# Spot-weeding field robot

**Who and why**
- We are a service company that weeds soybeans for growers and builds its own field equipment.
- Crews now spray weeds by hand. We want a four-wheel robot that straddles one ridge, finds weeds by camera and doses each one.

**Field**
- Furrows are 1,230 mm apart, centre to centre. The ridge between them is 600 mm wide and up to 200 mm high.
- Crop tops reach 700 mm above the furrow.
- Treat the full ridge width, in spots no wider than 200 mm.
- Ride height adjustable under power by at least 150 mm.
- Turn on the spot and move sideways on the headland.
- Rain, mud and dust.

**Performance**
- Deck payload 30 kg: our 20 litre knapsack sprayer and the operator's computer gear. The sprayer's base is 312 x 220 mm and may be drilled. It delivers 3 bar through a 12 mm hose.
- Work at 1.5 km/h, travel at 3 km/h, climb 20% on soil.
- Five hours' work per charge, on 48 V to suit our chargers.

**Transport**
- At most 2.2 m wide and 2.5 m long with wheels straight, everything included.
- At most 800 kg dry.

**Safety**
- The operator walks beside or behind. Emergency stop to ISO 13850 from both sides, the rear and by radio, with no restart by itself.
- Holds on the slope with power off.

**Making and cost**
- Two machines a year.
- Parts and materials under 40,000 euros each.
- Our shop does sheet metal, welding and machining. There is no money for moulds, dies or casting patterns, and two fitters with a hoist do the assembly.

**Design reasoning**

**1. Turn the brief into loads**

The mass budget is 630 kg dry. Adding up the pieces gives about 700 kg, so I load the machine with 700 + 30 = 730 kg, or 7,160 N.

- Even share per wheel: 7,160 / 4 = 1,790 N.
- Rocking on two diagonal wheels: 3,580 N each.
- Tyres dragged sideways with the load evenly shared, friction 0.7: 1,250 N at each.
- Climbing 20% on soil, rolling resistance 0.1: 7,160 x (0.196 + 0.1) x 0.32 / 4 = 170 Nm per wheel.

**2. Four identical legs that steer, lift and drive**

Skid steering would need no steering drives, but it drags each tyre sideways with up to 1,250 N and tears the soil. Steering only two wheels cannot move the robot sideways. So all four wheels steer, by ±100°. The drive housing's farthest corner sweeps a radius of 520 mm, and two such circles fit between axes 1,230 mm apart.

For height, a swinging arm 400 mm long would tilt the steering axis by 11° each way over 150 mm of travel. A vertical ram on the steering axis keeps it upright. Its travel is 200 mm.

**3. Raise the wheel motors beside the crop**

The leg stands outside the tyre, so a motor and gearbox in line with the axle would reach 355 mm outboard from it, into the next ridge's plants, and make the robot 2.19 m wide, of 2.2 allowed. I put the gearmotor 313 mm beyond the axle, toward the robot's nearer end, and 362 mm higher, and drive down with a chain outside the leg plate. The motors' undersides stay 577 mm above ground at any ride height, since they move with the wheels, and opposite motors leave 716 mm free between them. For that they are at most 190 mm long with their encoders: at 260 mm they would leave 576 mm, and brush tall plants at the sides of a 600 mm ridge.

- Motor: 48 V, 750 W, 3,000 rpm. Ratio 32 x 45/15 = 96, so the wheel turns at 31 rpm and the robot does 1.05 m/s.
- Torque: 2.39 x 96 x 0.88 = 202 Nm, against 170 needed.
- Chain pull at the 300 Nm peak: 300 / 0.091 = 3.3 kN. The gearbox is ordered for 4 kN radial load.
- Axle, C45: sliding sideways gives (1,250 x 320 + 1,790 x 12) / 5,360 = 79 MPa through the key seat.

**4. Fit steering and lift round one axis**

The lift motor has to turn with the ram, or steering would change the height. It takes the place on the axis, and the steering gearmotor hangs 246 mm outboard, linked by a toothed belt.

- Turning a standing tyre needs about 0.7 x 1,790 x 0.06 = 75 Nm. The drive gives 0.64 x 64 x 80/26 x 0.85 = 107 Nm, and 200 at its peak.
- Belt pull at the peak is 200 / 0.102 = 1,960 N, of 2,100 allowed. Pretension has to fit into that 7% too, so the belt maker's rating must confirm the 30 mm width before release.
- The 60 mm chromed ram runs in a lined bush and an acetal ring. Fully out, these are 132 mm apart, so a side slide loads the ring with 1,250 x 1,038 / 132 = 9.8 kN, or 5.2 MPa.
- A Tr24x5 screw has about 33% efficiency, so it holds without a brake. A ball screw would need one. The lift is rated at 2.8 kN and peaks at 4 kN, against 1,790 N evenly shared and 3,580 N on two legs.

**5. Carry each leg at two heights**

A 15 mm arm under the frame alone would have to take the whole tipping moment. Instead the column is held at the arm and, 346 mm higher, at a tower plate braced to the frame's posts. The side slide then becomes 1,250 x 1,038 / 346 = 3.75 kN at the top and 5.0 kN at the arm.

The frame is S235 tube, 30 x 3, because it keeps its strength beside the welds. Welding moves the posts, so the brace lugs' screws have ±2.5 mm of slot.

**6. Let the ride height serve the spray**

Six 10° nozzles stand 100 mm apart, each with its own valve. With the legs in, their tips are 620 mm above the furrow, so a spot at that level is 0.175 x 620 = 108 mm wide. On a 200 mm ridge it would shrink to 73 mm and leave gaps. Raising the robot by 200 mm restores 108 mm. The camera looks down 260 mm ahead of the nozzles, which gives 0.6 s at working speed.

**7. Choose plate, not castings**

At two machines a year the cost limit rules out patterns. The drive housing is laser-cut 6061 plate, dowelled and screwed, with milled edges where plates meet. Its plates are turned over for the opposite hand, so one cutting program serves all four legs. Columns, sleeves and steering hubs are turned 6061; ram and axle are C45. Walls, lid and boxes are folded 5052 sheet, 2 mm thick.

**8. Supply, stops and cables**

The battery holds 48 V x 60 Ah = 2.88 kWh. At 1.5 km/h the wheels take 716 N x 0.42 m/s / 0.75 = 400 W and the electronics about 100 W, so five hours use 2.5 kWh.

Three buttons and a radio receiver open a safety relay, which drops the contactor and closes the brakes. Only the reset button restores power. Two cables run to each corner box, and two more hang in a loop to the drive housing, which gives slack for steering and lift.

**Bought parts**
- Gearmotors, drivers, bearings, seals, lead screws, belts, chains, sprockets and wheels.
- Battery, computer, camera, valves, safety devices and door fittings.

**Order of assembly**
1. Weld the frame, drill and coat it, and set its rivet nuts. Add floor, boom and walls.
2. Build each column on the bench with sleeve, ram and bearings. Bolt it to its arm, then add braces and tower plate.
3. Fit the lift motor, steering motor and belt, and tension the belt with its jack screw. Set the corner box over them as a cover.
4. Build each drive housing on the bench, offer it up to the ram, lock it and add the wheel.
5. Fit battery and electrics, lay the cables with the corner boxes lifted off, and swing every leg through its range.
6. Screw the sprayer to the lid, close the boxes and lid, and press the computer gear onto its pads.

**Service**
- A front door and a rear hatch open on the body, and the corner boxes lift off.
- Steering bearings and lift screw have grease nipples. A jack screw takes up chain wear.

**Check against the brief**

The model that follows doesn't yet have the drawn-in drive housings and cable loops, longer boom, bumper, lift strips and lifting eyes called for below; these needs are missed and hold up its release.
- Track 1,230 mm: met.
- Crop 700 mm: met over the straddled ridge, missed at its neighbours. These begin 1,230 / 2 - 300 = 315 mm from the wheel's middle, but the drive housings reach 320 mm, as low as 499 mm above the furrow, and their cable loops 330 mm. Both must be drawn in, by that excess and what the robot's straying and steering take. With the legs out the nozzles clear 820 mm. The wheel motors stay at 577 mm, but pass the ridge with (716 - 600) / 2 = 58 mm to spare at each side. Each degree that the robot steers in the row takes 7 mm of it, as the motors' far edges lie 313 + 105 = 418 mm beyond the axle, so 4° leaves 30 mm for straying.
- Spots under 200 mm: met by setting the height; at most 143 mm at furrow level.
- Full ridge width: missed unless the robot runs centred. On a 200 mm ridge the spots span 608 mm, so only 4 mm is spare at each edge, against 30 mm of straying. The boom must be lengthened for one more nozzle and valve at each end, and the control board needs two more outputs.
- Height adjustment: met, 200 mm, and still at least 150 with the lift strips.
- Turning on the spot and sideways: met, ±100° where 45° and 90° are needed.
- Payload 30 kg: met. The full sprayer weighs 25.3 kg and the gear 4.1; 30 kg amid the 470 mm deck bar gives 294 x 470 / 4 / 2,660 = 13 MPa, of 235. The sprayer is screwed down. Loose computer gear could fall on the operator, so self-adhesive polyamide pads, whose halves snap together, hold each piece to the lid. The sprayer's hand grip stays in the shop: the boom doesn't need it, and glue doesn't hold on its polypropylene. A sideways jolt of 1 g on the monitor pulls two of them with 1.6 x 9.81 x 134 / 80 = 26 N, and they are ordered to hold 50 N each.
- 3 km/h: met, 3.8 km/h.
- 20% on soil: met by calculation, 170 of 200 Nm.
- Five hours: to be tested; the margin is about 13%, or 76 W, which leaves eight brake coils and twelve idling drivers under 4 W each. Their draw must first be added up, and the battery enlarged if it is more. Continuous travel at 3 km/h would last little over three hours.
- Width and length: met, 1,981 of 2,200 and 2,194 of 2,500 mm including the cable loops.
- 800 kg dry: met at about 700 kg, though 11% over my own budget.
- Rain and mud: to be tested.
- ISO 13850 stops: fitted on both sides, at the rear and by radio; to be tested.
- Holding on the slope: to be tested; each motor brake must hold about 1.2 Nm.
- 40,000 euros: not costed; parts and materials must be priced before release. Plate housings, four like legs and catalogue drives serve it.

Trade-offs I accept, except where I ask for a change:
- The front has no stop button, bumper or sensor. A pressure-sensitive bumper ahead of body and front wheels must trip the safety relay; its depth follows from a braking test, and transport leaves it at most 306 - 91 = 215 mm unless it folds, since the front housings' cable loops swing at a radius of up to 573 mm, 615 + 573 - 1,097 = 91 mm further ahead as they steer.
- The gap above each drive housing can pinch a hand while the leg draws in. Soft pressure-sensitive strips there must reverse the lift before it squeezes, to be proved by test; they may take some of the 50 mm of travel beyond the brief's 150.
- There are no lifting eyes, so slings go round the columns. The frame needs four eyes, each rated for a slanting pull of 730 / 2 / cos 45° = 516 kg, with the slings at most 45° from upright, as two may carry everything. Where they can stand, clear of lid, deck gear and leads, and what stiffens the frame's 30 mm tube for that pull, has to be worked out.
- Large folded sheets need their edges brushed by hand.
- A slide of the whole robot sideways throws most of its weight onto two wheels and nearly doubles their leg loads. The housing's top plate must be strain-gauged before I allow that.

design.py (build123d, millimetres) builds the pieces and their assembly, and ends with product, the parts list, where each made piece names the folder of its shop programs. Its other words: bodies: what moves as one, the first standing still; joins: how the copies of a body hold; joints: a tree, each at 0 in the pose drawn; stops: copies that meet at the end of a range; couples: gears, screws, belts and cables; rolls: how it runs on the floor; cables: drawn only; order: each copy with the way it comes from, and how far; show: about six seconds of the product at work; along: threaded on before the wire is fixed; carries: the load of its use; yearly: how many are made in a year; spec: the ratings, loads, sizes and flows of such a product; drives: what moves each axis; tools: tool points with their payload. Part 1 of 5:

FILE: design.py
"""Four-wheel spot-weeding field robot: an eight-sided body on four legs that each steer, lift and drive."""

import math
from collections import defaultdict
from contextlib import contextmanager
from functools import cache

from build123d import *


# ---------------------------------------------------------------- Sheet and plate
SHEET, BEND_R = 2, 2
COVER, BRACKET = 3, 4
PLATE, HEAVY_PLATE, LEG_PLATE = 12, 15, 20
FIT, LEAD_IN = 0.05, 0.5  # the fit comes off every spigot
EDGE_BREAK = 0.3  # on the cut edges that a hand meets, before coating
ARM_SEAT, TOWER_SEAT, HUB_SEAT, AXLE_SEAT, SEAT_FIT = 160, 150, 80, 90, 0.2  # milled seats in plates, and their spigots' play
GRIP, LIGHT_GRIP = 0.03, 0.015  # interference of the firm and of the light bearing seats

# ---------------------------------------------------------------- Body
HALF, DIAG = 600, 672  # from the middle to the long and to the short walls
BASE_Z, DECK_Z = 845, 1290
TUBE, TUBE_WALL = 30, 3  # frame
FLOOR, PAD = 3, 10
FOAM, FOAM_GAP, LID_SPACER_D = 3, 2, 15  # foam is squeezed by a third
FRAME_TOP = DECK_Z - SHEET - FOAM_GAP
FRAME_HALF, FRAME_DIAG = HALF - SHEET, DIAG - SHEET
RAIL_HALF, RAIL_DIAG = FRAME_HALF - TUBE / 2, FRAME_DIAG - TUBE / 2
LONG_RAIL = 2 * (RAIL_DIAG * math.sqrt(2) - RAIL_HALF)
SHORT_RAIL = 2 * (RAIL_HALF * math.sqrt(2) - RAIL_DIAG)
MITRE = 22.5
BEAM = 2 * (FRAME_HALF - TUBE)
POST = FRAME_TOP - BASE_Z - 2 * TUBE
FLOOR_BEAM_X, DECK_BEAM_X = 215, 250
DECK_BAR = 2 * DECK_BEAM_X - TUBE  # under the sprayer
WALL_H = FRAME_TOP - BASE_Z
WALL_SCREW_X, RIM_SCREW_X, FLOOR_SCREW_Y = 328, 205, 330
WALL_SCREWS = [(x, z) for x in (-WALL_SCREW_X, WALL_SCREW_X) for z in (TUBE / 2, WALL_H - TUBE / 2)]
RIM_SCREWS = [p for a in (-RIM_SCREW_X, RIM_SCREW_X) for b in (-RAIL_HALF, RAIL_HALF) for p in ((a, b), (b, a))]
FLOOR_SCREWS = RIM_SCREWS + [(x, y) for x in (-FLOOR_BEAM_X, FLOOR_BEAM_X) for y in (-FLOOR_SCREW_Y, FLOOR_SCREW_Y)]
RIVET_NUT = (7, 19)  # M5, flush, with a closed end
LEAD_HOLE_D, LEAD_HOLE_Z = 16, 335  # in the seam between two walls, for the deck's leads
WALL_GLAND_X, WALL_GLAND_Z = (205, 265), 190
ROOF_X, ROOF_Z, ROOF_W, ROOF_OUT, ROOF_LIP = 255, 350, 135, 170, 30
ROOF_SCREWS = [(ROOF_X + dx, ROOF_Z - 20) for dx in (-45, 45)]
LID_HALF, LID_DIAG, LID_H = 610, 680, 90
LID_GRIP, LID_GRIP_DOWN = (94, 16), 50
TURRET_HALF, TURRET_H, TURRET_LEAN = 265, 175, 13
CLEAT_W, CLEAT_FOOT, CLEAT_H, CLEAT_SCREW_R = 80, 45, 155, 272
CLEAT_SCREW_T, CLEAT_SCREW_Z = 25, (85, 140)
TURRET_GASKET = (300, 311)  # from the middle to its inner and outer edge
AERIAL_AT = (62, 92)
DOOR_W, DOOR_Z = 610, (15, 295)
DOORWAY_W, DOORWAY_Z = 570, (43, 262)
DOOR_FOAM, DOOR_GAP, DOOR_GASKET_W, DOOR_GASKET_BACK = 6, 4, 10, 5  # squeezed by a third; it stands back from the doorway's edge
DOOR_OUT = DOOR_GAP + SHEET
DOOR_FRAME, DOOR_FRAME_Z, DOOR_FRAME_BAR, DOOR_FRAME_SILL = (528, 5), (60, 256), 24, 60  # width and thickness
DOOR_SCREWS = [(s * x, z) for s in (-1, 1) for x, z in ((252, 112), (252, 178), (252, 244), (210, 72), (125, 72))]
HINGE_X, HINGE_L, HINGE_OUT, HINGE_Z, HINGE_LEAF, HINGE_T = 252, 100, DOOR_OUT + 4, 302, 18, 2.5
HINGE_SCREW_X = [s * HINGE_X + dx for s in (-1, 1) for dx in (-32, 32)]
PULL_SCREW_Z, LATCH_Z = 50, 72
NAME_PLATE, NAME_PLATE_Z = (450, 155), 197
PANEL_HOLE = 22.3
# A stop button stands in the middle of the rear wall and of each side wall, outside the circles that the legs sweep
PANEL_Z, REAR_DEVICES = 295, {"Stop button": 0, "Reset button": 70, "Charging socket": 150}
SIDE_STOP_Z = 260
ISOLATOR_X, ISOLATOR, ISOLATOR_HOLE, ISOLATOR_STUD = -100, 72, 59, 14
ISOLATOR_SCREWS = [(x, z) for x in (-28, 28) for z in (-28, 28)]
HATCH, HATCHWAY, HATCH_Z = (440, 210), (380, 150), 140  # in the rear wall, before the fuses
HATCH_SCREWS = [(x, z) for x in (-206, 0, 206) for z in (-91, 91)]
CLINCH_NUT = (6.4, 8.7, 2)  # M5: shank, body and its height
DRAIN_D, DRAIN_R = 7, 545  # a weep hole in the floor behind each long wall

# ---------------------------------------------------------------- Inside and under the body
BATTERY = (360, 260, 220)
STRAP_Y, STRAP_W, TRAY_HALF, TRAY_LIP = 80, 30, 232, 30
SHELF_Y, SHELF_W, SHELF_T = 340, 280, 6
SHELF_SCREWS = [(x, y) for x in (-FLOOR_BEAM_X, FLOOR_BEAM_X) for y in (-110, 110)]
SHELF_Z = BASE_Z + TUBE + SHELF_T
EAR, EAR_T = 8, 4  # each electric unit has an ear at both ends, with its screw this far from the case
CASES = {"Computer": (170, 150, 65), "Converter": (74, 74, 32), "Contactor": (54, 54, 60), "Fuse block": (200, 70, 30), "Safety relay": (112, 45, 80),
         "Inertial unit": (58, 42, 22), "Radio stop receiver": (90, 60, 30), "Servo driver": (120, 80, 34), "Terminal block": (150, 60, 40), "Junction box": (76, 22, 20)}
SOCKETS, PLUG_L = {"Computer": 8, "Converter": 2, "Contactor": 1, "Fuse block": 9, "Safety relay": 9, "Inertial unit": 1, "Radio stop receiver": 2, "Junction box": 4}, 14
CONTROL_SHELF = {"Computer": [(-95, 0)]}
POWER_SHELF = {"Contactor": [(-140, 75)], "Fuse block": [(60, 75)], "Converter": [(5, -60), (130, -60)], "Safety relay": [(-130, -60)]}
TURRET_UNITS = {"Inertial unit": [(-90, 0)], "Radio stop receiver": [(110, 0)]}
BOARD, BOARD_T, BOARD_AT, BOARD_LIFT = (140, 90), 1.6, (115, 0), 10
BOARD_HOLES = [(x, y) for x in (-65, 65) for y in (-40, 40)]
NOZZLES, NOZZLE_PITCH = 6, 100  # their spots meet across a ridge of 600
NOZZLE_X = [NOZZLE_PITCH * (k - (NOZZLES - 1) / 2) for k in range(NOZZLES)]
BOARD_OUTPUTS = [*[f"valve {k + 1}" for k in range(NOZZLES)], "lamp"]
BOARD_SOCKETS = {"near left": (-42, 35), "far left": (-14, 35), "far right": (14, 35), "near right": (42, 35), "supply": (-60, 12), "computer": (-60, -14),
                 **{name: (14 * k - 36, -35) for k, name in enumerate(BOARD_OUTPUTS)}}
BOOM, BOOM_TUBE, BOOM_Z = 560, 25, 730
INLET_X, HANGER_W, HANGER_SCREW_Y = -150, 70, 22
BOOM_SOCKET, BOOM_PORT = (16, 12), 7
NOZZLE_Z, INLET_Z = (BOOM_Z + s * (BOOM_TUBE / 2 + BOOM_SOCKET[1]) for s in (-1, 1))
HOSE, HOSE_Y, CLIP_X, CLIP_T, CLIP_REACH = 12, -150, (-520, -280), 2, 15
CLIP_SCREWS = [(x, HOSE_Y + CLIP_REACH) for x in CLIP_X]
CAMERA_Y, CAMERA_SCREW_X, LAMP_Y, LAMP_SCREW_X = -260, 47.5, -330, 120
FLOOR_GLANDS = [(-110, -168), (110, -168)]
# The rivet nuts in a rail and in a floor beam, by the way that they face.
RIVET_NUTS = {"Long rail": {(0, 1, 0): [(x, TUBE / 2, 0) for x in (-WALL_SCREW_X, WALL_SCREW_X)], (0, 0, -1): [(x, 0, -TUBE / 2) for x in (-RIM_SCREW_X, RIM_SCREW_X)]},
              "Floor beam": {(0, 0, -1): [(s * y, 0, -TUBE / 2) for s in (-1, 1) for y in (HANGER_SCREW_Y, FLOOR_SCREW_Y)],
                             (0, 0, 1): [(s * y, 0, TUBE / 2) for s in (-1, 1) for y in (STRAP_Y, *[SHELF_Y + dy for _, dy in SHELF_SCREWS[:2]])]}}

# ---------------------------------------------------------------- Arm and column: x runs outward from the steering axis
AXIS = 615  # half the track and half the wheelbase
REACH = AXIS * math.sqrt(2)
ARM_NOSE_R, ARM_ROOT, ARM_HEEL = 150, 290, 200
PAD_X = (570 - REACH, FRAME_DIAG - TUBE - REACH)
ARM_BOLTS = [(r - REACH, s * t) for r, t in ((612, 70), (595, 165)) for s in (-1, 1)]
ARM_DOWELS = [(605 - REACH, t) for t in (-118, 118)]
ARM_SINK, ARM_SLOT = (19, 6), 12  # the bolts' counterbores, and the second dowel's slot
TOWER_Z = 1190  # top of the tower plate

# Turned pieces are (diameter, length) steps from the bottom up: outside
FOOT = [(ARM_SEAT - SEAT_FIT, 13), (260, 15), (208, 25), (176 - FIT, 8)], [(140 - GRIP, 38), (128, 8), (160, 15)]
COLUMN = [(200, 281)], [(176, 22), (174, 232), (176, 27)]
HEAD = [(176 - FIT, 26), (200, 12), (TOWER_SEAT - SEAT_FIT, 6)], [(97, 4), (120, 11), (130 - GRIP, 29)]
SLEEVE = [(110, 27), (100 + GRIP, 27), (96, 278), (95 + LIGHT_GRIP, 25), (87, 4), (90, 18), (87, 19)], [(65, 40), (62, 88), (64, 270)]
BUSH = [(65, 40)], [(60.05, 40)]
RAM = [(50, 13), (47.6, 3), (54 - FIT, 57), (60 - FIT, 370), (56 - FIT, 30)], [(36, 426), (38, 47)]
GUIDE_RING = [(63.7, 29.7)], [(56, 29.7)]
RAM_HUB = [(HUB_SEAT - SEAT_FIT, 45), (140, 15)], [(54, 60)]
STEERING_HUB = [(64 - FIT, 6), (212, 6), (92 - FIT, 27)], [(32, 12), (40 - LIGHT_GRIP, 27)]
LANTERN = [(40 - FIT, 3), (92, 60)], [(33, 58), (50, 5)]
COUPLING = [(28, 46)], [(14, 46)]
TRIP_ROD = [(14, 283)], []
POST_SLEEVE = [(13, TUBE - TUBE_WALL)], [(8.5, TUBE - TUBE_WALL)]
FOOT_Z, COLUMN_Z, HEAD_Z, SLEEVE_Z, RAM_Z, STEERING_HUB_Z, PULLEY_Z, LANTERN_Z = 832, 885, 1140, 818, 712, 1210, 1222, 1246
SLEEVE_TOP, RAM_TOP, LANTERN_TOP, RAM_HUB_Z = 1216, 1185, 1309, 725
SEAL_TAPER = (1.5, 5)  # on the sleeve's lower end, for the seal's lip
# Both taper bearings have a grease nipple, and a port opens on the guide key's; all three face away from the row
GREASE_TURN, GREASE_Z, GREASE_WAY, PORT_D, PORT_Z = -90, (874, 1150), 4.5, 24, 1070
FOOT_PCD, COLUMN_PCD, SHIELD_PCD, SLEEVE_PCD, LIFT_NUT_PCD, LIFT_GEAR_PCD, RAM_HUB_PCD = 236, 188, 92, 76, 47, 70, 114
FOOT_SINK, LANTERN_SINK, HUB_SINK = 20, 38, 8.6
SLEEVE_DOWEL_TURNS, SLEEVE_DOWEL_DEPTH, HUB_SLOT = (135, 225), 14, (8, 6)  # the steering hub takes the sleeve's dowels in radial slots
SHIELD_D, SHIELD_T, WIPER_D = 290, 10, 68
GEARBOX_PILOT, GEARBOX_PCD, GEARBOX_D = 80, 100, 115

STEER_RANGE, STEER_SWITCH, STEER_STOP = 100, 102, 107  # the controller's limit, the end switch and the hard stop
LIFT_RANGE, LIFT_SWITCH, LIFT_OVERRUN, LIFT_LEAD = 200, 1, 5, 5  # end switches and hard stops lie so far beyond the range
LIFT_UP, LIFT_DOWN = LIFT_OVERRUN, LIFT_RANGE + LIFT_OVERRUN
GUIDE_KEY, GUIDE_KEY_Z, GUIDE_KEY_R, GUIDE_KEY_SCREW = (16, 50, 16), 1110, 25, 14  # width, length, height
RAM_VENT_Z = 1141  # between key and nut: air and spare grease leave the ram's bore into the sleeve's slot
HUB_KEY, HUB_KEY_Z, HUB_KEY_R, HUB_KEYWAY = (16, 45, 10), 756, 21, 31.3  # DIN 6885
LIFT_KEY, LIFT_KEY_Z, LIFT_KEY_R, COUPLING_KEYWAY = (5, 16, 5), 1266, 4, 9.3  # DIN 6885
BELT_TEETH, BELT_PITCH, BELT_W, BELT_BACK = (80, 26), 8, 30, 2.6  # HTD 8M: 1960 N at the peak torque, of 2100 that it bears
GROOVE_W, GROOVE_DEPTH, GROOVE_TIP = 5.4, 3.6, 0.9  # ISO 13050 H8M
PULLEY_BORE = [(92, 16), (180, BELT_W - 12)]
STEER_X, STEER_SLIDE = 246.4, 2  # the centres of a 936-8M belt
JACK_BLOCK, JACK_X, JACK_DROP, JACK_SCREW_Y = (46, 30), 178.5, 18, 16  # width and height; its screw tensions the belt
FLAG_R, FLAG_W, FLAG_T, FLAG_SCREWS = (46, 134), 26, 6, (56, 84)
PULLEY_SCREWS = [(0, -72), (-72, 0), (0, 72)]
STOP_BLOCK, STOP_NOSE, STOP_R = (30, 41, 20), (23, 12), 122  # length, height, thickness; the nose holds the switch over the flag
STOP_SCREW_X, SENSING_GAP = (7, 23), 2
STOP_SENSOR = (-round(STOP_R * math.sin(math.radians(STEER_STOP - STEER_SWITCH))), SLEEVE_TOP - TOWER_Z + SENSING_GAP)

# ---------------------------------------------------------------- Corner box: heights are above the tower plate
BOX_X, BOX_HALF, BOX_H = (-130, 370), 161, 260
BOX_STEP_X, BOX_SKIRT, TONGUE_W, TONGUE_H = 142, 85, 170, 65
BOX_INSIDE = BOX_HALF - SHEET
BOX_PLAY = 0.8  # at each side, over cheeks and tower plate; the screws close it, as the cheeks lean out and the open skirts give
CHEEK_Y = BOX_INSIDE - BOX_PLAY
BOX_SCREWS = [(-54, 172), (4, 172), (62, 172), (202, 65), (300, 65)]
HORN_X, HORN_W, HORN_H, HORN_LEAD = (-32, 271), 30, BOX_H - SHEET, 2  # the box lies on two horns of each cheek
BOX_SMALL_SCREWS = [(-78, 17), (12, 17), (100, 17), (126, 45), (126, 114), (100, 142), (12, 142), (-75, 142), (-100, 114), *[(x, 244) for x in HORN_X]]
END_SCREWS = [(-79, 65), (79, 65)]
HOOD, HOOD_X = (180, 200, 22), 120
CHEEK_T, CHEEK_X, CHEEK_H, CHEEK_FEET, END_CHEEK_FEET = 8, (-110, 330), 190, (-55, 80, 300), (-70, 70)
DRIVER_AT, DRIVER_SOCKET_X, TERMINAL_Z = (235, 135), 30, 110
LUG_T, LUG_Y, LUG_X, LUG_H = 20, 142, (DIAG - REACH, -70), 178
LUG_TOP_SCREWS, LUG_BOLTS, LUG_SLIDE = (-114, -86), (35, 143), 2.5
APRON_SCREWS = [(124, -120), (124, 120)]
SUPPLY_GLANDS, LOOP_GLANDS = [(180, -95), (228, -95)], [(338, -24), (338, 24)]
STEER_GLAND = (DRIVER_AT[0] + DRIVER_SOCKET_X, -134)
TOWER_GLANDS = [*SUPPLY_GLANDS, *LOOP_GLANDS, STEER_GLAND]

# ---------------------------------------------------------------- Drive housing: x runs outward, y toward the motor, z up from under the top plate
UNIT_Z = 758
TYRE_D, TYRE_W, TYRE_LUGS, LUG_DEPTH, RIM_D = 640, 165, 14, 24, 305
AXLE_Z = TYRE_D / 2 - UNIT_Z
UNIT_X, UNIT_Y = (-155, 320), (-260, 410)
NOTCH_X, NOTCH_Y = -65, 200
LEG_X = 103
LEG_OUT, LEG_MIDDLE = LEG_X + LEG_PLATE, LEG_X + LEG_PLATE / 2
OUTER_DEPTH, INNER_DEPTH = 256, 151
GUSSET_DEPTH, SUMP_RAMP, SEAM = 120, (209, 246), 0.5  # gussets and gearbox floor stand 45 off the tread
MOTOR_Y, MOTOR_Z, MOTOR_D, MOTOR_L, MOTOR_CAP = 313, -76, 210, 150, (85, 40)  # short, to pass beside the crop
MOTOR_X, SLIDE_PLATE = NOTCH_X - 2, 5  # the gearmotor bears on its flange alone
MOTOR_SLIDE, SHAFT_SLOT, CHAIN_JACK_X = (-3, 20), 38, LEG_X - 30  # sliding it takes up 26 of chain, which is two links
CHAIN_TEETH, CHAIN_PITCH, ROLLER_D, TOOTH_W, CHAIN_X = (45, 15), 12.7, 8.5, 7.2, LEG_OUT + 26.6  # 08B-1
CHAIN_RUN = math.hypot(MOTOR_Y, MOTOR_Z - AXLE_Z)
CHAIN_ANGLE = math.degrees(math.atan2(MOTOR_Z - AXLE_Z, MOTOR_Y))
CASE_OUTLINE = [(340, 84), (-45, 115), (-112, 55), (-112, -55), (-45, -115), (340, -84)]  # along and across the chain
CASE_POSTS = [(130, -40), (130, 40), (300, 0)]
CASE_POST = [(12, 56)], [(6.6, 56)]
LEG_FOOT = [(-190, -OUTER_DEPTH), (-122, AXLE_Z - 56), (-32, AXLE_Z - 128), (66, AXLE_Z - 115), (280, -OUTER_DEPTH)]
CASE_NOTCH = (20, 275)
AXLE_HOUSING = [(92, 71), (140, 12), (AXLE_SEAT - SEAT_FIT, 30)], [(75 - GRIP, 32), (67, 51), (75 - GRIP, 30)]
AXLE = [(35, 11), (32.6, 3), (40 - FIT, 46), (55, 14), (45 + LIGHT_GRIP, 90), (40 - FIT, 42), (32.6, 3), (35, 10)], []
AXLE_ROOT = 1  # radius at both sides of the axle's collar, and chamfer of what bears on it
CENTRE_DEPTH = 3  # the 60 degree centre hole stays in the axle
AXLE_SPACER = [(52, 51)], [(45.2, 51)]  # faced to suit, so that the tightened bearings have 0.03 of end float
WHEEL_HUB = [(60 - FIT, 22), (130, 14), (60, 12)], [(40, 48)]
AXLE_HOUSING_X, AXLE_X, WHEEL_HUB_X, RIM_DISC = 20, -42, -30, (-12, -8)
AXLE_HOUSING_PCD, WHEEL_PCD = 116, 100
AXLE_KEY, AXLE_KEY_X, AXLE_KEY_R, AXLE_KEYWAY = (12, 36, 8), (-6, 143), 15, 23.3  # DIN 6885
TRIP_X, SWITCH_BAR_Y, SWITCH_BAR_OUT, SWITCH_BAR_SCREWS = 135, -26, 149, (-62, -204)
TRIP_Z = SLEEVE_Z - SHIELD_T - TRIP_ROD[0][0][1] - UNIT_Z
SWITCH_Y, SWITCH_Z = -TRIP_ROD[0][0][0] / 2 - SENSING_GAP, (TRIP_Z + LIFT_RANGE + LIFT_SWITCH, TRIP_Z - LIFT_SWITCH)
JUNCTION_Z = sum(SWITCH_Z) / 2
GUSSET_Y = (-NOTCH_Y + PLATE / 2, NOTCH_Y - PLATE / 2)
END_Y = (UNIT_Y[0] + PLATE / 2, UNIT_Y[1] - PLATE / 2)
MOTOR_PLATE_X = NOTCH_X + PLATE / 2
LEG_SCREW_Y = (-200, -70, 70, 200, 380)
END_TOP_X, END_LEG_Z, END_SIDE_Z = (150, 280), (-232, -178), (-216, -40)
LEG_DOWEL_Y, END_DOWEL_Z, GUSSET_DOWEL_Z = (-135, 135), -100, -68
TOP_SLOT = (10, 8)  # the top plate takes the leg plate's first dowel in a hole and the second in this slot
GUSSET_TOP_X, GUSSET_LEG_Z, MOTOR_PLATE_TOP_Y, FRONT_TOP_X = (-120, 20), (-100, -38), (228, 390), (-10, 60)
SUMP_X, SUMP_SCREW_X = (NOTCH_X + LEG_X) / 2, (-35, 35)
WHEEL_DRIVER_SCREWS = [(x, z) for x in (185, 270) for z in (-168, -103, -38)]
UNIT_GLANDS, MOTOR_GLAND, MOTOR_SOCKET_TURN = [(232, 315), (274, 315)], (150, -35), 80
HANDLE_X, HANDLE_Y, HANDLE_H = 165, (-232, -132), 30  # it stays 25 under the arm, even at the lift's hard stop

# ---------------------------------------------------------------- On the deck
SPRAYER_AT, SPRAYER, SPRAYER_BASE_H, SPRAYER_TOP, SPRAYER_CAP = (-14, -430), (312, 220), 150, 500, (152, 40)
SPRAYER_SCREWS = [(x, y) for x in (-90, 90) for y in (-60, 60)]  # from under the lid into rivet nuts in its base
SPRAYER_NUT, SPRAYER_NUT_THREAD = (9, 19), (5, 15)  # M6, flush, with a closed end; the sprayer's base is drilled for them
KEYBOARD, KEYBOARD_AT = (440, 128, 16), (-381, 235, 82)
LAPTOP, LAPTOP_AT, LAPTOP_OPEN = (342, 230, 18), (472, 22, 92), 103
MONITOR, MONITOR_AT = (388, 14, 236), (22, 428, -2)
MOUSE_AT, GAME_PAD_AT = (375, 478, 10), (492, -280, 100)
FASTENER_PAD = (50, 25, 6)  # under each loose piece, at these places on it
FASTENER_PADS_AT = {"Keyboard": [(x, y) for x in (-150, 150) for y in (-40, 40)], "Laptop": [(x, y) for x in (-120, 120) for y in (-80, 80)],
                    "Monitor": [(x, y) for x in (-60, 60) for y in (-40, 40)], "Mouse": [(0, 0)], "Game pad": [(0, 10)]}

# ---------------------------------------------------------------- Standard parts
PITCH = {3: 0.5, 4: 0.7, 5: 0.8, 6: 1, 8: 1.25, 10: 1.5}
CLEARANCE = {3: 3.4, 4: 4.5, 5: 5.5, 6: 6.6, 8: 9, 10: 11}
CAP_HEAD = {3: 5.5, 4: 7, 5: 8.5, 6: 10, 8: 13, 10: 16}
BUTTON_HEAD = {4: 7.6, 5: 9.5, 6: 10.5, 8: 14, 10: 17.5}
SOCKET = {3: 2.5, 4: 3, 5: 4, 6: 5, 8: 6, 10: 8}
NUTS, HEXAGON_HEAD = {4: (7, 3.2), 5: (8, 4.7), 8: (13, 6.8)}, {8: (13, 5.3), 10: (16, 6.4)}
WASHERS = {"Washer M8": (8.4, 16, 1.6), "Washer M10": (10.5, 20, 2), "Sealing washer": (6.2, 16, 2), "Lid spacer": (5.3, LID_SPACER_D, FOAM_GAP)}
LOCKNUTS = {"KMK3": (17, 1, 28, 9), "KMK7": (35, 1.5, 52, 9), "KMK10": (50, 1.5, 70, 11), "KMK18": (90, 2, 120, 16)}  # thread, pitch, outside, width
BEARINGS = {"32920": (100, 140, 25), "32919": (95, 130, 23), "7203": (17, 40, 12), "32009": (45, 75, 20)}
GLAND_THREAD, SENSOR_THREAD, PANEL_THREAD = 25, 12, 22
NIPPLE_THREAD, SENSOR_L = 5.5, 40  # the lengths of a grease nipple's M6 and of a proximity switch

UP, DOWN, EAST, WEST, NORTH, SOUTH = (0, 0, 1), (0, 0, -1), (1, 0, 0), (-1, 0, 0), (0, 1, 0), (0, -1, 0)
ON_BASE = (Align.CENTER, Align.CENTER, Align.MIN)


# ================================================================ Features
def polar(r, angle):
    return r * math.cos(math.radians(angle)), r * math.sin(math.radians(angle))


def ring(count, across, start=0, centre=(0, 0)):
    """The places on a bolt circle."""
    return [(centre[0] + x, centre[1] + y) for x, y in (polar(across / 2, start + 360 * k / count) for k in range(count))]


def level(points, z):
    return [(x, y, z) for x, y in points]


def octagon(half, diagonal):
    side = diagonal * math.sqrt(2) - half
    return [(half, -side), (half, side), (side, half), (-side, half), (-half, side), (-half, -side), (-side, -half), (side, -half)]


def along_chain(s, w):
    """The y and z in the drive housing of a place s along the chain from the axle and w across it."""
    p = Vector(s, w).rotate(Axis.Z, CHAIN_ANGLE)
    return p.X, p.Y + AXLE_Z


def pitch_radius(teeth):
    return CHAIN_PITCH / 2 / math.sin(math.pi / teeth)


def belt_radius(teeth):
    """To the tips of an 8M pulley, which lie 0.69 under the belt's cords."""
    return round(teeth * BELT_PITCH / math.pi - 1.37, 1) / 2


def span(x, y, z, mode=Mode.ADD):
    """A block between two values on each axis."""
    with Locations((sum(x) / 2, sum(y) / 2, sum(z) / 2)):
        Box(*(abs(b - a) for a, b in (x, y, z)), mode=mode)


def pins(d, spots, way, length, mode=Mode.ADD):
    with Locations(*[Plane(p, z_dir=way) for p in spots]):
        Cylinder(d / 2, length, align=ON_BASE, mode=mode)


def holes(d, spots, way, depth):
    pins(d, spots, way, depth, Mode.SUBTRACT)


def blind(d, spots, way, depth):
    """Drilled holes that end in the drill's point."""
    holes(d, spots, way, depth)
    with Locations(*[Plane(p, z_dir=way).offset(depth) for p in spots]):
        Cone(d / 2, 0, 0.3 * d, align=ON_BASE, mode=Mode.SUBTRACT)


def tapped(m, spots, way, depth):
    """Blind threads, drilled three pitches deeper."""
    blind(round(m - PITCH[m], 1), spots, way, depth + 3 * PITCH[m])
    holes(m, spots, way, depth)


def countersinks(m, spots):
    """For ISO 10642 heads, in the face that lies on z = 0."""
    with Locations(*spots):
        Cone(1.12 * m, 0, 1.12 * m, align=ON_BASE, mode=Mode.SUBTRACT)


def circles(d, places):
    with Locations(*places):
        Circle(d / 2, mode=Mode.SUBTRACT)


def lead_in(part, *diameters):
    """Chamfers both mouths of the bored seats in a plate."""
    chamfer([e for e in part.edges().filter_by(GeomType.CIRCLE) if any(abs(2 * e.radius - d) < 0.01 for d in diameters)], LEAD_IN)


def contour(steps, edge, inside=False):
    """The (radius, z) corners of stepped diameters, with a chamfer on each edge that stands out."""
    out, z, way = [], 0, 1 if inside else -1
    for k, (d, length) in enumerate(steps):
        proud = [not 0 <= n < len(steps) or way * (steps[n][0] - d) > 2 * edge for n in (k - 1, k + 1)]
        out += [(d / 2 + way * edge, z), (d / 2, z + edge)] if proud[0] else [(d / 2, z)]
        z += length
        out += [(d / 2, z - edge), (d / 2 + way * edge, z)] if proud[1] else [(d / 2, z)]
    return out


def spin(points, mode=Mode.ADD):
    """Revolves a half section of (radius, z) corners about z."""
    with BuildSketch(Plane.XZ) as section:
        Polygon(*points, align=None)
    revolve(section.sketch, Axis.Z, mode=mode)


def turned(outside, inside=(), edge=LEAD_IN):
    skin = contour(outside, edge)
    spin(skin + (contour(inside, edge, True)[::-1] if inside else [(0, skin[-1][1]), (0, 0)]))


def strip(points, t, r, plane=Plane.XY):
    """The section of a bent strip, from the corners of its middle line."""
    with BuildSketch(plane) as section:
        with BuildLine():
            FilletPolyline(*points, radius=r + t / 2)
        trace(line_width=t)
    return section.sketch


def fold(outline, flanges, angle=90, t=SHEET, r=BEND_R, gap=0.25):
    """A sheet with its outside on z = 0, and flanges {edge: length} folded down from its outline, which runs anticlockwise."""
    corners, count, a = [Vector(p) for p in outline], len(outline), math.radians(angle)
    ways = [(corners[(k + 1) % count] - corners[k]).normalized() for k in range(count)]
    setback = (r + t) * math.tan(a / 2)
    backs = [setback * (k in flanges) for k in range(count)]
    turns = [math.radians(ways[k - 1].get_angle(ways[k])) for k in range(count)]
    flat = [corners[k] + (ways[k] * backs[k - 1] - ways[k - 1] * backs[k]) / math.sin(turns[k]) for k in range(count)]
    with BuildSketch() as base:
        Polygon(*flat, align=None)
    extrude(base.sketch, t, dir=DOWN)
    for k, length in flanges.items():
        start, end, out = flat[k], flat[(k + 1) % count], ways[k].cross(Vector(UP))
        hinge = start - Vector(0, 0, r + t)
        revolve(Face(Wire.make_polygon([start, end, end - Vector(0, 0, t), start - Vector(0, 0, t)])), Axis(hinge, ways[k]), angle)
        normal, down = out * math.sin(a) + Vector(UP) * math.cos(a), out * math.cos(a) - Vector(UP) * math.sin(a)
        reach = lambda n, corner, h: (r * math.sin(a) + h * math.cos(a)) * math.tan(turns[corner % count] / 2) - gap if n % count in flanges else 0
        ends = [(-reach(k - 1, k, h), (end - start).length + reach(k + 1, k + 1, h), h) for h in (0, length - setback)]
        leaf = [(ends[0][0], 0), (ends[0][1], 0), (ends[1][1], ends[1][2]), (ends[1][0], ends[1][2])]
        extrude(Face(Wire.make_polygon([hinge + normal * r + ways[k] * s + down * h for s, h in leaf])), t, dir=normal)


def loop(big, small, centres):
    """The face inside a band that runs round two wheels on the x axis."""
    angle = math.degrees(math.acos((big - small) / centres))
    (ax, ay), (bx, by) = polar(big, angle), polar(small, angle)
    with BuildSketch() as face:
        with BuildLine():
            ThreePointArc((ax, ay), (-big, 0), (ax, -ay))
            Line((ax, -ay), (centres + bx, -by))
            ThreePointArc((centres + bx, -by), (centres + small, 0), (centres + bx, by))
            Line((centres + bx, by), (ax, ay))
        make_face()
    return face.sketch


def key_seat(key, z, floor, depth, mode=Mode.SUBTRACT):
    """A round-ended key, or its seat, on the +x side of a shaft along z."""
    with BuildSketch(Plane.YZ.offset(floor)) as outline:
        with Locations((0, z)):
            SlotOverall(key[1], key[0], rotation=90)
    extrude(outline.sketch, depth, mode=mode)


def keyway(width, to, length):
    span((0, to), (-width / 2, width / 2), (0, length), Mode.SUBTRACT)


def box_tube(length, size=TUBE, mitre=0):
    """Square tube along x; a mitre makes its +y side the longer."""
    with BuildSketch(Plane.YZ) as section:
        RectangleRounded(size, size, TUBE_WALL)
        Rectangle(size - 2 * TUBE_WALL, size - 2 * TUBE_WALL, mode=Mode.SUBTRACT)
    extrude(section.sketch, length / 2 + size, both=True)
    for end in (-1, 1):
        split(bisect_by=Plane((end * length / 2, 0, 0), z_dir=(-end, math.tan(math.radians(mitre)), 0)))


def ears(name, places=((0, 0),)):
    """Where the two screws of each such electric unit stand."""
    return [(x + s * (CASES[name][0] / 2 + EAR), y) for x, y in places for s in (-1, 1)]


def sockets(name):
    """The row of sockets on top of an electric unit."""
    (length, _, height), count = CASES[name], SOCKETS[name]
    return [(length * ((k + 0.5) / count - 0.5), 0, height) for k in range(count)]


def plugs(d, spots, way):
    """Sockets with their keyed plugs pushed home."""
    pins(d, spots, way, PLUG_L)
    with Locations(*[Plane(p, z_dir=way) for p in spots]):
        Box(1.2 * d, d / 5, PLUG_L / 2, align=ON_BASE)


# ================================================================ Frame
def rivet_nut_holes(name):
    """They are drilled from a jig after welding, as are the holes in posts and arm pads."""
    for way, spots in RIVET_NUTS[name].items():
        holes(RIVET_NUT[0], spots, -Vector(way), TUBE_WALL)


@cache
def make_long_rail():
    with BuildPart() as rail:
        box_tube(LONG_RAIL, mitre=MITRE)
        rivet_nut_holes("Long rail")
    return rail.part


@cache
def make_short_rail():
    with BuildPart() as rail:
        box_tube(SHORT_RAIL, mitre=MITRE)
        holes(4.5, [(0, -TUBE / 2, 0)], NORTH, TUBE_WALL)  # vent for welding
    return rail.part


@cache
def make_post():
    bolts = [(TOWER_Z - PLATE - down - (BASE_Z + FRAME_TOP) / 2, 0, -TUBE / 2) for down in LUG_BOLTS]
    with BuildPart() as post:
        box_tube(POST)
        holes(CLEARANCE[8], bolts, UP, TUBE)
        holes(POST_SLEEVE[0][0][0] + 0.5, bolts, UP, TUBE_WALL)
    return post.part


@cache
def make_post_sleeve():
    """Takes a brace bolt's force to the post's outer wall, so that the tube isn't crushed."""
    with BuildPart() as sleeve:
        turned(*POST_SLEEVE)
    return sleeve.part


@cache
def make_floor_beam():
    with BuildPart() as beam:
        box_tube(BEAM)
        rivet_nut_holes("Floor beam")
    return beam.part


def vented_tube(length):
    box_tube(length)
    holes(4.5, [(0, 0, -TUBE / 2)], UP, TUBE_WALL)  # vent for welding


@cache
def make_deck_beam():
    with BuildPart() as beam:
        vented_tube(BEAM)
    return beam.part


@cache
def make_deck_bar():
    with BuildPart() as bar:
        vented_tube(DECK_BAR)
    return bar.part


@cache
def make_arm_pad():
    corners = [(x, BEAM / math.sqrt(2) - REACH - x) for x in PAD_X]
    with BuildPart() as pad:
        with BuildSketch():
            Polygon(*[(x, -y) for x, y in corners], *corners[::-1], align=None)
            circles(10, ARM_BOLTS)
            circles(8, ARM_DOWELS)
        extrude(amount=PAD)
    return pad.part


@cache
def make_floor():
    with BuildPart() as floor:
        with BuildSketch():
            Polygon(*octagon(FRAME_HALF, (HALF + ARM_HEEL) / math.sqrt(2) - 1), align=None)
            circles(CLEARANCE[5], FLOOR_SCREWS + [(x, y) for x in (-FLOOR_BEAM_X, FLOOR_BEAM_X) for y in (-HANGER_SCREW_Y, HANGER_SCREW_Y)])
            circles(CLEARANCE[4], [(s * x, y) for s in (-1, 1) for x, y in ((CAMERA_SCREW_X, CAMERA_Y), (LAMP_SCREW_X, LAMP_Y))] + CLIP_SCREWS)
            circles(GLAND_THREAD + 0.4, FLOOR_GLANDS)
            circles(DRAIN_D, ring(4, 2 * DRAIN_R))
        extrude(amount=FLOOR)
    return floor.part


@cache
def make_lid_gasket():
    with BuildPart() as gasket:
        with BuildSketch():
            Polygon(*octagon(FRAME_HALF, FRAME_DIAG), align=None)
            Polygon(*octagon(FRAME_HALF - TUBE, FRAME_DIAG - TUBE), align=None, mode=Mode.SUBTRACT)
            with Locations((-DECK_BEAM_X, 0), (DECK_BEAM_X, 0)):
                Rectangle(TUBE, BEAM + TUBE)
            with Locations((0, SPRAYER_AT[1])):
                Rectangle(DECK_BAR + TUBE, TUBE)
            circles(LID_SPACER_D, RIM_SCREWS)
        extrude(amount=FOAM)
    return gasket.part


# ================================================================ Walls, door, lid and turret
def wall_holes(d, places):
    holes(d, [(x, 0, z) for x, z in places], SOUTH, SHEET)


def panel(width, z, r, more=0, mode=Mode.ADD):
    """A rounded rectangle between two heights, grown by more all round."""
    with Locations((0, sum(z) / 2)):
        RectangleRounded(width + 2 * more, z[1] - z[0] + 2 * more, r + more, mode=mode)


def wall():
    """One long side and the halves of the two short ones beside it. The outside lies on y = 0."""
    half, diagonal = HALF - SHEET / 2, DIAG - SHEET / 2
    outward, across = Vector(1, 1).normalized(), Vector(-1, 1).normalized()
    on_short = lambda t, out=diagonal: outward * out + across * t - Vector(0, HALF)
    bend, seam = diagonal * math.sqrt(2) - half, on_short(0.5)
    extrude(strip([(-seam.X, seam.Y), (-bend, -SHEET / 2), (bend, -SHEET / 2), (seam.X, seam.Y)], SHEET, BEND_R), WALL_H, dir=UP)
    wall_holes(CLEARANCE[5], WALL_SCREWS)
    for s in (-1, 1):
        lug, lead = on_short(LUG_Y, DIAG), on_short(0, DIAG)
        holes(CLEARANCE[8], [(s * lug.X, lug.Y, TOWER_Z - PLATE - down - BASE_Z) for down in LUG_BOLTS], (-s, -1, 0), SHEET)
        holes(LEAD_HOLE_D, [(s * lead.X, lead.Y, LEAD_HOLE_Z)], (-s, -1, 0), SHEET)


@cache
def make_side_wall():
    with BuildPart() as side:
        wall()
        wall_holes(GLAND_THREAD + 0.4, [(s * x, WALL_GLAND_Z) for s in (-1, 1) for x in WALL_GLAND_X])
        wall_holes(CLEARANCE[5], [(s * x, z) for s in (-1, 1) for x, z in ROOF_SCREWS])
        wall_holes(PANEL_HOLE, [(0, SIDE_STOP_Z)])
    return side.part


@cache
def make_front_wall():
    with BuildPart() as front:
        wall()
        with BuildSketch(Plane.XZ):
            panel(DOORWAY_W, DOORWAY_Z, 4)
        extrude(amount=SHEET, mode=Mode.SUBTRACT)
        wall_holes(CLEARANCE[4], [(x, HINGE_Z + HINGE_LEAF) for x in HINGE_SCREW_X])
    return front.part


@cache
def make_rear_wall():
    with BuildPart() as rear:
        wall()
        wall_holes(PANEL_HOLE, [(x, PANEL_Z) for x in REAR_DEVICES.values()])  # IEC 60947-5-1 panel holes
        wall_holes(ISOLATOR_HOLE, [(ISOLATOR_X, PANEL_Z)])
        wall_holes(CLEARANCE[5], [(ISOLATOR_X + x, PANEL_Z + z) for x, z in ISOLATOR_SCREWS])
        with BuildSketch(Plane.XZ):
            with Locations((0, HATCH_Z)):
                RectangleRounded(*HATCHWAY, 8)
        extrude(amount=SHEET, mode=Mode.SUBTRACT)
        wall_holes(CLINCH_NUT[0], [(x, HATCH_Z + z) for x, z in HATCH_SCREWS])
    return rear.part


@cache
def make_hatch():
    with BuildPart() as hatch:
        with BuildSketch():
            RectangleRounded(*HATCH, 8)
            circles(CLEARANCE[5], HATCH_SCREWS)
        extrude(amount=SHEET)
    return hatch.part


@cache
def make_hatch_gasket():
    with BuildPart() as gasket:
        with BuildSketch():
            RectangleRounded(*HATCH, 8)
            RectangleRounded(*HATCHWAY, 8, mode=Mode.SUBTRACT)
            circles(LID_SPACER_D, HATCH_SCREWS)
        extrude(amount=FOAM)
    return gasket.part


@cache
def make_door():
    with BuildPart() as door:
        with BuildSketch():
            panel(DOOR_W, DOOR_Z, 4)
            circles(CLEARANCE[4], [(x, z) for x in HINGE_SCREW_X for z in (HINGE_Z - HINGE_LEAF, PULL_SCREW_Z)] + DOOR_SCREWS)
            circles(PANEL_HOLE, [(0, LATCH_Z)])
        extrude(amount=SHEET)
    return door.part


@cache
def make_door_frame():
    """Carries the latch's pull to the door's corners, so that the gasket is squeezed all round."""
    (width, thick), (bottom, top) = DOOR_FRAME, DOOR_FRAME_Z
    with BuildPart() as frame:
        with BuildSketch():
            panel(width, DOOR_FRAME_Z, 4)
            panel(width - 2 * DOOR_FRAME_BAR, (bottom + DOOR_FRAME_SILL, top - DOOR_FRAME_BAR), 10, mode=Mode.SUBTRACT)
            panel(40, (bottom - 20, LATCH_Z + 18), 10, mode=Mode.SUBTRACT)  # round the latch's nut
            circles(4, DOOR_SCREWS)
        extrude(amount=thick)
    return frame.part


@cache
def make_door_gasket():
    with BuildPart() as gasket:
        with BuildSketch():
            panel(DOORWAY_W, DOORWAY_Z, 4, DOOR_GASKET_BACK + DOOR_GASKET_W)
            panel(DOORWAY_W, DOORWAY_Z, 4, DOOR_GASKET_BACK, Mode.SUBTRACT)
        extrude(amount=DOOR_FOAM)
    return gasket.part


@cache
def make_name_plate():
    with BuildPart() as plate:
        with BuildSketch():
            RectangleRounded(*NAME_PLATE, 2)
        extrude(amount=1)
    return plate.part


@cache
def make_cable_roof():
    with BuildPart() as roof:
        fold([(-ROOF_W / 2, 0), (ROOF_W / 2, 0), (ROOF_W / 2, ROOF_OUT), (-ROOF_W / 2, ROOF_OUT)], {0: ROOF_LIP, 1: ROOF_LIP, 3: ROOF_LIP})
        holes(CLEARANCE[5], [(x - ROOF_X, 0, z - ROOF_Z) for x, z in ROOF_SCREWS], NORTH, SHEET)
    return roof.part


def cleat_screws():
    return [Vector(CLEAT_SCREW_R, t).rotate(Axis.Z, a) for a in range(45, 360, 90) for t in (-CLEAT_SCREW_T, CLEAT_SCREW_T)]


def turret_face(z, under=0):
    """How far from the middle the turret's side lies at z above the deck, so deep under its outside."""
    lean = math.radians(TURRET_LEAN)
    return TURRET_HALF + (TURRET_H - z) * math.tan(lean) - under / math.cos(lean)


def turret_inward():
    return -Vector(math.cos(math.radians(TURRET_LEAN)), 0, math.sin(math.radians(TURRET_LEAN)))


def turret_screws():
    """On the outside of the face that looks along x."""
    return [Vector(turret_face(z), t, z) for z in CLEAT_SCREW_Z for t in (-CLEAT_SCREW_T, CLEAT_SCREW_T)]


@cache
def make_lid():
    with BuildPart() as lid:
        fold(octagon(LID_HALF, LID_DIAG), dict.fromkeys(range(8), LID_H))
        holes(CLEARANCE[5], level(RIM_SCREWS, 0), DOWN, SHEET)
        holes(CLEARANCE[4], cleat_screws() + level([p for name, at in TURRET_UNITS.items() for p in ears(name, at)], 0), DOWN, SHEET)
        holes(GLAND_THREAD + 0.4, [(0, 0, 0)], DOWN, SHEET)
        holes(CLEARANCE[6], [(SPRAYER_AT[0] + x, SPRAYER_AT[1] + y, 0) for x, y in SPRAYER_SCREWS], DOWN, SHEET)
        with BuildSketch(Plane.XZ):
            with Locations((0, -LID_GRIP_DOWN)):
                SlotOverall(*LID_GRIP)
        extrude(amount=LID_HALF, both=True, mode=Mode.SUBTRACT)
    return lid.part


@cache
def make_turret():
    # As folded: its eight corners are then TIG-welded shut and dressed
    lean = math.radians(TURRET_LEAN)
    with BuildPart() as turret:
        fold(octagon(TURRET_HALF, TURRET_HALF), dict.fromkeys(range(8), (TURRET_H - FOAM_GAP - SHEET * math.sin(lean)) / math.cos(lean)), 90 - TURRET_LEAN)
        for a in range(45, 360, 90):
            holes(CLEARANCE[4], [(p - Vector(0, 0, TURRET_H)).rotate(Axis.Z, a) for p in turret_screws()], turret_inward().rotate(Axis.Z, a), SHEET)
        holes(PANEL_HOLE, [(*AERIAL_AT, 0)], DOWN, SHEET)
    return turret.part


@cache
def make_turret_gasket():
    """The turret's edge sinks into it, and keeps rain from the screws that pierce the lid inside."""
    inner, outer = TURRET_GASKET
    with BuildPart() as gasket:
        with BuildSketch():
            Polygon(*octagon(outer, outer), align=None)
            Polygon(*octagon(inner, inner), align=None, mode=Mode.SUBTRACT)
        extrude(amount=FOAM)
    return gasket.part


@cache
def make_turret_cleat():
    heel, top = (turret_face(z, SHEET + BRACKET / 2) - CLEAT_SCREW_R for z in (BRACKET / 2, CLEAT_H))
    with BuildPart() as cleat:
        extrude(strip([(heel - CLEAT_FOOT, BRACKET / 2), (heel, BRACKET / 2), (top, CLEAT_H)], BRACKET, BRACKET + 1, Plane.XZ), CLEAT_W / 2, both=True)
        holes(4, [(0, t, 0) for t in (-CLEAT_SCREW_T, CLEAT_SCREW_T)], UP, BRACKET)
        holes(4, [p - Vector(CLEAT_SCREW_R, 0) for p in turret_screws()], turret_inward(), SHEET + BRACKET)
    return cleat.part


# ================================================================ Battery, shelves and boom
@cache
def make_battery_tray():
    side = BATTERY[1] / 2 + SHEET / 2 + 2
    with BuildPart() as tray:
        extrude(strip([(-side, TRAY_LIP), (-side, SHEET / 2), (side, SHEET / 2), (side, TRAY_LIP)], SHEET, BEND_R, Plane.YZ), TRAY_HALF, both=True)
        holes(CLEARANCE[5], [(x, y, 0) for x in (-FLOOR_BEAM_X, FLOOR_BEAM_X) for y in (-STRAP_Y, STRAP_Y)], UP, SHEET)
    return tray.part


@cache
def make_battery_strap():
    side, top = BATTERY[0] / 2 + SHEET / 2, BATTERY[2] + FOAM_GAP + SHEET / 2
    right = [(side, top), (side, SHEET / 2), (TRAY_HALF, SHEET / 2)]
    with BuildPart() as strap:
        extrude(strip([(-x, z) for x, z in right[::-1]] + right, SHEET, BEND_R, Plane.XZ), STRAP_W / 2, both=True)
        holes(CLEARANCE[5], [(x, 0, 0) for x in (-FLOOR_BEAM_X, FLOOR_BEAM_X)], UP, SHEET)
    return strap.part


def shelf(units):
    RectangleRounded(2 * TRAY_HALF, SHELF_W, 6)
    circles(CLEARANCE[5], SHELF_SCREWS)
    circles(4, [p for name, at in units.items() for p in ears(name, at)])


@cache
def make_control_shelf():
    with BuildPart() as plate:
        with BuildSketch():
            shelf(CONTROL_SHELF)
            circles(3, [(BOARD_AT[0] + x, BOARD_AT[1] + y) for x, y in BOARD_HOLES])
        extrude(amount=SHELF_T)
    return plate.part


@cache
def make_power_shelf():
    with BuildPart() as plate:
        with BuildSketch():
            shelf(POWER_SHELF)
        extrude(amount=SHELF_T)
    return plate.part


@cache
def make_control_board():
    with BuildPart() as board:
        with BuildSketch():
            Rectangle(*BOARD)
            circles(3.2, BOARD_HOLES)
        extrude(amount=BOARD_T)
    return board.part


@cache
def make_boom():
    with BuildPart() as boom:
        box_tube(BOOM, BOOM_TUBE)
        holes(BOOM_PORT, [(x, 0, -BOOM_TUBE / 2) for x in NOZZLE_X], UP, TUBE_WALL)
        holes(BOOM_PORT, [(INLET_X, 0, BOOM_TUBE / 2)], DOWN, TUBE_WALL)
    return boom.part


@cache
def make_boom_hanger():
    """It also closes the boom's end."""
    drop, leg = BASE_Z - FLOOR - BOOM_Z + BOOM_TUBE / 2 + 8, BOOM / 2 - FLOOR_BEAM_X + BRACKET / 2
    with BuildPart() as hanger:
        extrude(strip([(-15, -BRACKET / 2), (leg, -BRACKET / 2), (leg, -drop)], BRACKET, BRACKET + 1, Plane.XZ), HANGER_W / 2, both=True)
        holes(CLEARANCE[5], [(0, y, 0) for y in (-HANGER_SCREW_Y, HANGER_SCREW_Y)], DOWN, BRACKET)
    return hanger.part


# ================================================================ Arm and column
@cache
def make_arm():
    root, heel = (Vector(HALF, t).rotate(Axis.Z, -45) - Vector(REACH, 0) for t in (ARM_ROOT, ARM_HEEL))
    nose = polar(ARM_NOSE_R, math.degrees(math.atan2(root.Y, root.X) + math.acos(ARM_NOSE_R / root.length)))
    with BuildPart() as arm:
        with BuildSketch():
            with BuildLine():
                ThreePointArc(nose, (ARM_NOSE_R, 0), (nose[0], -nose[1]))
                Polyline((nose[0], -nose[1]), (root.X, -root.Y), (heel.X, -heel.Y), heel, root, nose)
            make_face()
            circles(ARM_SEAT, [(0, 0)])
            circles(8, ring(8, FOOT_PCD, 22.5))
            circles(CLEARANCE[10], ARM_BOLTS)
            circles(8, ARM_DOWELS[:1])
            with Locations(ARM_DOWELS[1]):
                SlotOverall(ARM_SLOT, 8, rotation=90, mode=Mode.SUBTRACT)
        extrude(amount=HEAVY_PLATE)
        lead_in(arm, ARM_SEAT)
        holes(ARM_SINK[0], level(ARM_BOLTS, 0), UP, ARM_SINK[1])
    return arm.part


COLUMN_SCREWS = ring(6, COLUMN_PCD, 30)  # seen from the grease ways, which lie along x


@cache
def make_column_foot():
    under, collar, nipple = BASE_Z - FOOT_Z, FOOT[0][2][0] / 2, GREASE_Z[0] - FOOT_Z
    with BuildPart() as foot:
        turned(*FOOT)
        holes(CLEARANCE[8], level(ring(8, FOOT_PCD, 22.5), under), UP, HEAVY_PLATE)
        holes(CLEARANCE[6], level(COLUMN_SCREWS, under), UP, COLUMN_Z - BASE_Z)
        holes(11, level(COLUMN_SCREWS, under), UP, FOOT_SINK)
        holes(6 - PITCH[6], [(collar, 0, nipple)], WEST, collar / 2)
        holes(6, [(collar, 0, nipple)], WEST, NIPPLE_THREAD + 3)
    return foot.part


@cache
def make_column():
    d, length = COLUMN[0][0]
    with BuildPart() as column:
        turned(*COLUMN)
        tapped(6, level(COLUMN_SCREWS, 0), UP, 18)
        tapped(6, level(COLUMN_SCREWS, length), DOWN, 18)
        holes(6, [(d / 2, 0, GREASE_Z[1] - COLUMN_Z)], WEST, d / 4)
        holes(PORT_D, [(d / 2, 0, PORT_Z - COLUMN_Z)], WEST, d / 4)
    return column.part

@cache
def make_column_head():
    """A lip close round the sleeve keeps the grease under the upper bearing."""
    spigot = HEAD[0][0][0] / 2
    with BuildPart() as head:
        turned(*HEAD)
        holes(CLEARANCE[6], level(COLUMN_SCREWS, TOWER_Z - PLATE - HEAD_Z), DOWN, PLATE)
        holes(GREASE_WAY, [(spigot, 0, GREASE_Z[1] - HEAD_Z)], WEST, spigot / 2)
    return head.part


def stop_place(side):
    """A stop block stands square to the flag's edge, where that lies at the hard stop; its x leads away from the flag."""
    return Rot(0, 0, side * STEER_STOP) * Pos(STOP_R, side * FLAG_W / 2) * Rot(0, 0, side * 90)


def stop_screws():
    return [tuple((stop_place(side) * Pos(x, 0)).position)[:2] for side in (-1, 1) for x in STOP_SCREW_X]


def cheek_screws():
    return [(x, s * (CHEEK_Y - CHEEK_T / 2)) for s in (-1, 1) for x in CHEEK_FEET] + [(BOX_X[1] - SHEET - CHEEK_T / 2, y) for y in END_CHEEK_FEET]


LUG_SCREWS = [(x, y) for x in LUG_TOP_SCREWS for y in (-LUG_Y, LUG_Y)]
JACK_SCREWS = [(JACK_X, y) for y in (-JACK_SCREW_Y, JACK_SCREW_Y)]


@cache
def make_tower_plate():
    inner, outer = BOX_X[0] + SHEET + 2, BOX_X[1] - SHEET
    with BuildPart() as plate:
        with BuildSketch():
            with Locations(((inner + outer) / 2, 0)):
                RectangleRounded(outer - inner, 2 * CHEEK_Y, 8)  # the corners clear the box's welds
            circles(TOWER_SEAT, [(0, 0)])
            circles(CLEARANCE[6], ring(6, COLUMN_PCD) + JACK_SCREWS)
            with Locations(*LUG_SCREWS):  # the brace lugs slide to wherever welding has left the posts
                SlotCenterToCenter(2 * LUG_SLIDE, CLEARANCE[8], mode=Mode.SUBTRACT)
            circles(CLEARANCE[4], cheek_screws())
            circles(CLEARANCE[5], stop_screws())
            circles(5, APRON_SCREWS)
            circles(GLAND_THREAD, TOWER_GLANDS)
            with Locations((STEER_X, 0)):  # the gearmotor slides in these slots to tension the belt
                SlotCenterToCenter(2 * STEER_SLIDE, GEARBOX_PILOT + 0.4, mode=Mode.SUBTRACT)
                with Locations(*ring(4, GEARBOX_PCD, 45)):
                    SlotCenterToCenter(2 * STEER_SLIDE, CLEARANCE[10], mode=Mode.SUBTRACT)
        extrude(amount=PLATE / 2, both=True)
        lead_in(plate, TOWER_SEAT)
    return plate.part


@cache
def make_jack_block():
    with BuildPart() as block:
        with BuildSketch():
            Rectangle(*JACK_BLOCK, align=(Align.CENTER, Align.MAX))
            circles(8, [(0, -JACK_DROP)])
        extrude(amount=HEAVY_PLATE / 2, both=True)
        tapped(6, [(y, 0, 0) for _, y in JACK_SCREWS], SOUTH, 15)
    return block.part


@cache
def make_brace_lug():
    with BuildPart() as lug:
        with BuildSketch() as outline:
            Rectangle(LUG_X[1] - LUG_X[0], LUG_H, align=(Align.MIN, Align.MAX))
            fillet(outline.vertices().group_by(Axis.Y)[0].sort_by(Axis.X)[-1], 55)
        extrude(amount=LUG_T / 2, both=True)
        tapped(8, [(x - LUG_X[0], 0, 0) for x in LUG_TOP_SCREWS], SOUTH, 20)
        tapped(8, [(0, -down, 0) for down in LUG_BOLTS], EAST, 20)
    return lug.part


# ================================================================ Steering sleeve and lift
SLEEVE_DOWELS = [polar(SLEEVE_PCD / 2, turn) for turn in SLEEVE_DOWEL_TURNS]


@cache
def make_steering_sleeve():
    top, journal, (drop, length) = SLEEVE_TOP - SLEEVE_Z, SLEEVE[0][0][0] / 2, SEAL_TAPER
    with BuildPart() as sleeve:
        turned(*SLEEVE)
        spin([(journal - drop, 0), (journal + drop, 0), (journal + drop, 2 * length)], Mode.SUBTRACT)
        key_seat((GUIDE_KEY[0], GUIDE_KEY[1] + LIFT_UP + LIFT_DOWN), GUIDE_KEY_Z + (LIFT_UP - LIFT_DOWN) / 2 - SLEEVE_Z, 0, 60)
        tapped(6, level(ring(4, SHIELD_PCD), 0), UP, 13)
        tapped(6, level(ring(4, SLEEVE_PCD), top), DOWN, 17)
        blind(6, level(SLEEVE_DOWELS, top), DOWN, SLEEVE_DOWEL_DEPTH)
    return sleeve.part


@cache
def make_mud_shield():
    with BuildPart() as shield:
        with BuildSketch():
            Circle(SHIELD_D / 2)
            circles(WIPER_D, [(0, 0)])
            circles(CLEARANCE[6], ring(4, SHIELD_PCD, 45))
            circles(CLEARANCE[8], [(TRIP_X, 0)])
        extrude(amount=SHIELD_T)
        lead_in(shield, WIPER_D)
        countersinks(6, ring(4, SHIELD_PCD, 45))
    return shield.part


@cache
def make_trip_rod():
    with BuildPart() as rod:
        turned(*TRIP_ROD)
        tapped(8, [(0, 0, TRIP_ROD[0][0][1])], DOWN, 14)
    return rod.part


@cache
def make_ram():
    with BuildPart() as ram:
        turned(*RAM)
        key_seat(GUIDE_KEY, GUIDE_KEY_Z - RAM_Z, GUIDE_KEY_R, 10)
        key_seat(HUB_KEY, HUB_KEY_Z - RAM_Z, HUB_KEY_R, 10)
        holes(5, [(GUIDE_KEY_R, 0, GUIDE_KEY_Z - RAM_Z + s * GUIDE_KEY_SCREW) for s in (-1, 1)], WEST, 10)
        holes(GREASE_WAY, [(GUIDE_KEY_R, 0, GUIDE_KEY_Z - RAM_Z)], WEST, 10)  # fills the bore under the nut, into which the whole thread dips
        holes(GREASE_WAY, [(RAM[0][3][0] / 2, 0, RAM_VENT_Z - RAM_Z)], WEST, 15)
        tapped(4, level(ring(4, LIFT_NUT_PCD, 45), RAM_TOP - RAM_Z), DOWN, 12)
    return ram.part


@cache
def make_guide_key():
    width, length, height = GUIDE_KEY
    with BuildPart() as key:
        with BuildSketch():
            SlotOverall(length - FIT, width - FIT)
            circles(CLEARANCE[5], [(-GUIDE_KEY_SCREW, 0), (GUIDE_KEY_SCREW, 0)])
            circles(6, [(0, 0)])
        extrude(amount=height)
        holes(10, [(s * GUIDE_KEY_SCREW, 0, height) for s in (-1, 1)], DOWN, 6)
    return key.part


@cache
def make_guide_ring():
    """It runs greased in the sleeve, with end play between the ram's shoulder and the lift nut."""
    with BuildPart() as guide:
        turned(*GUIDE_RING)
    return guide.part


@cache
def make_ram_hub():
    height = RAM_HUB[1][0][1]
    with BuildPart() as hub:
        turned(*RAM_HUB)
        keyway(HUB_KEY[0], HUB_KEYWAY, height)
        holes(CLEARANCE[8], level(ring(6, RAM_HUB_PCD, 30), height), DOWN, HEAVY_PLATE)
        holes(15, level(ring(6, RAM_HUB_PCD, 30), height), DOWN, HUB_SINK)
    return hub.part


PULLEY_HOLES = PULLEY_SCREWS + [(r, 0) for r in FLAG_SCREWS]


@cache
def make_steering_hub():
    """Its disc carries the large pulley and is its lower flange; its bore seats the lift screw's thrust bearings, and ends below their locknut's locking screw."""
    under, disc, boss = (length for _, length in STEERING_HUB[0])
    with BuildPart() as hub:
        turned(*STEERING_HUB)
        holes(CLEARANCE[6], level(ring(4, SLEEVE_PCD), under), UP, disc + boss)
        with BuildSketch(Plane.XY.offset(under)):  # the spigot centres it, and the dowels only drive it
            for at, turn in zip(SLEEVE_DOWELS, SLEEVE_DOWEL_TURNS):
                with Locations(at):
                    SlotOverall(*HUB_SLOT, rotation=turn)
        extrude(amount=SLEEVE_DOWEL_DEPTH, mode=Mode.SUBTRACT)
        holes(CLEARANCE[8], level(PULLEY_HOLES, under), UP, disc)
    return hub.part
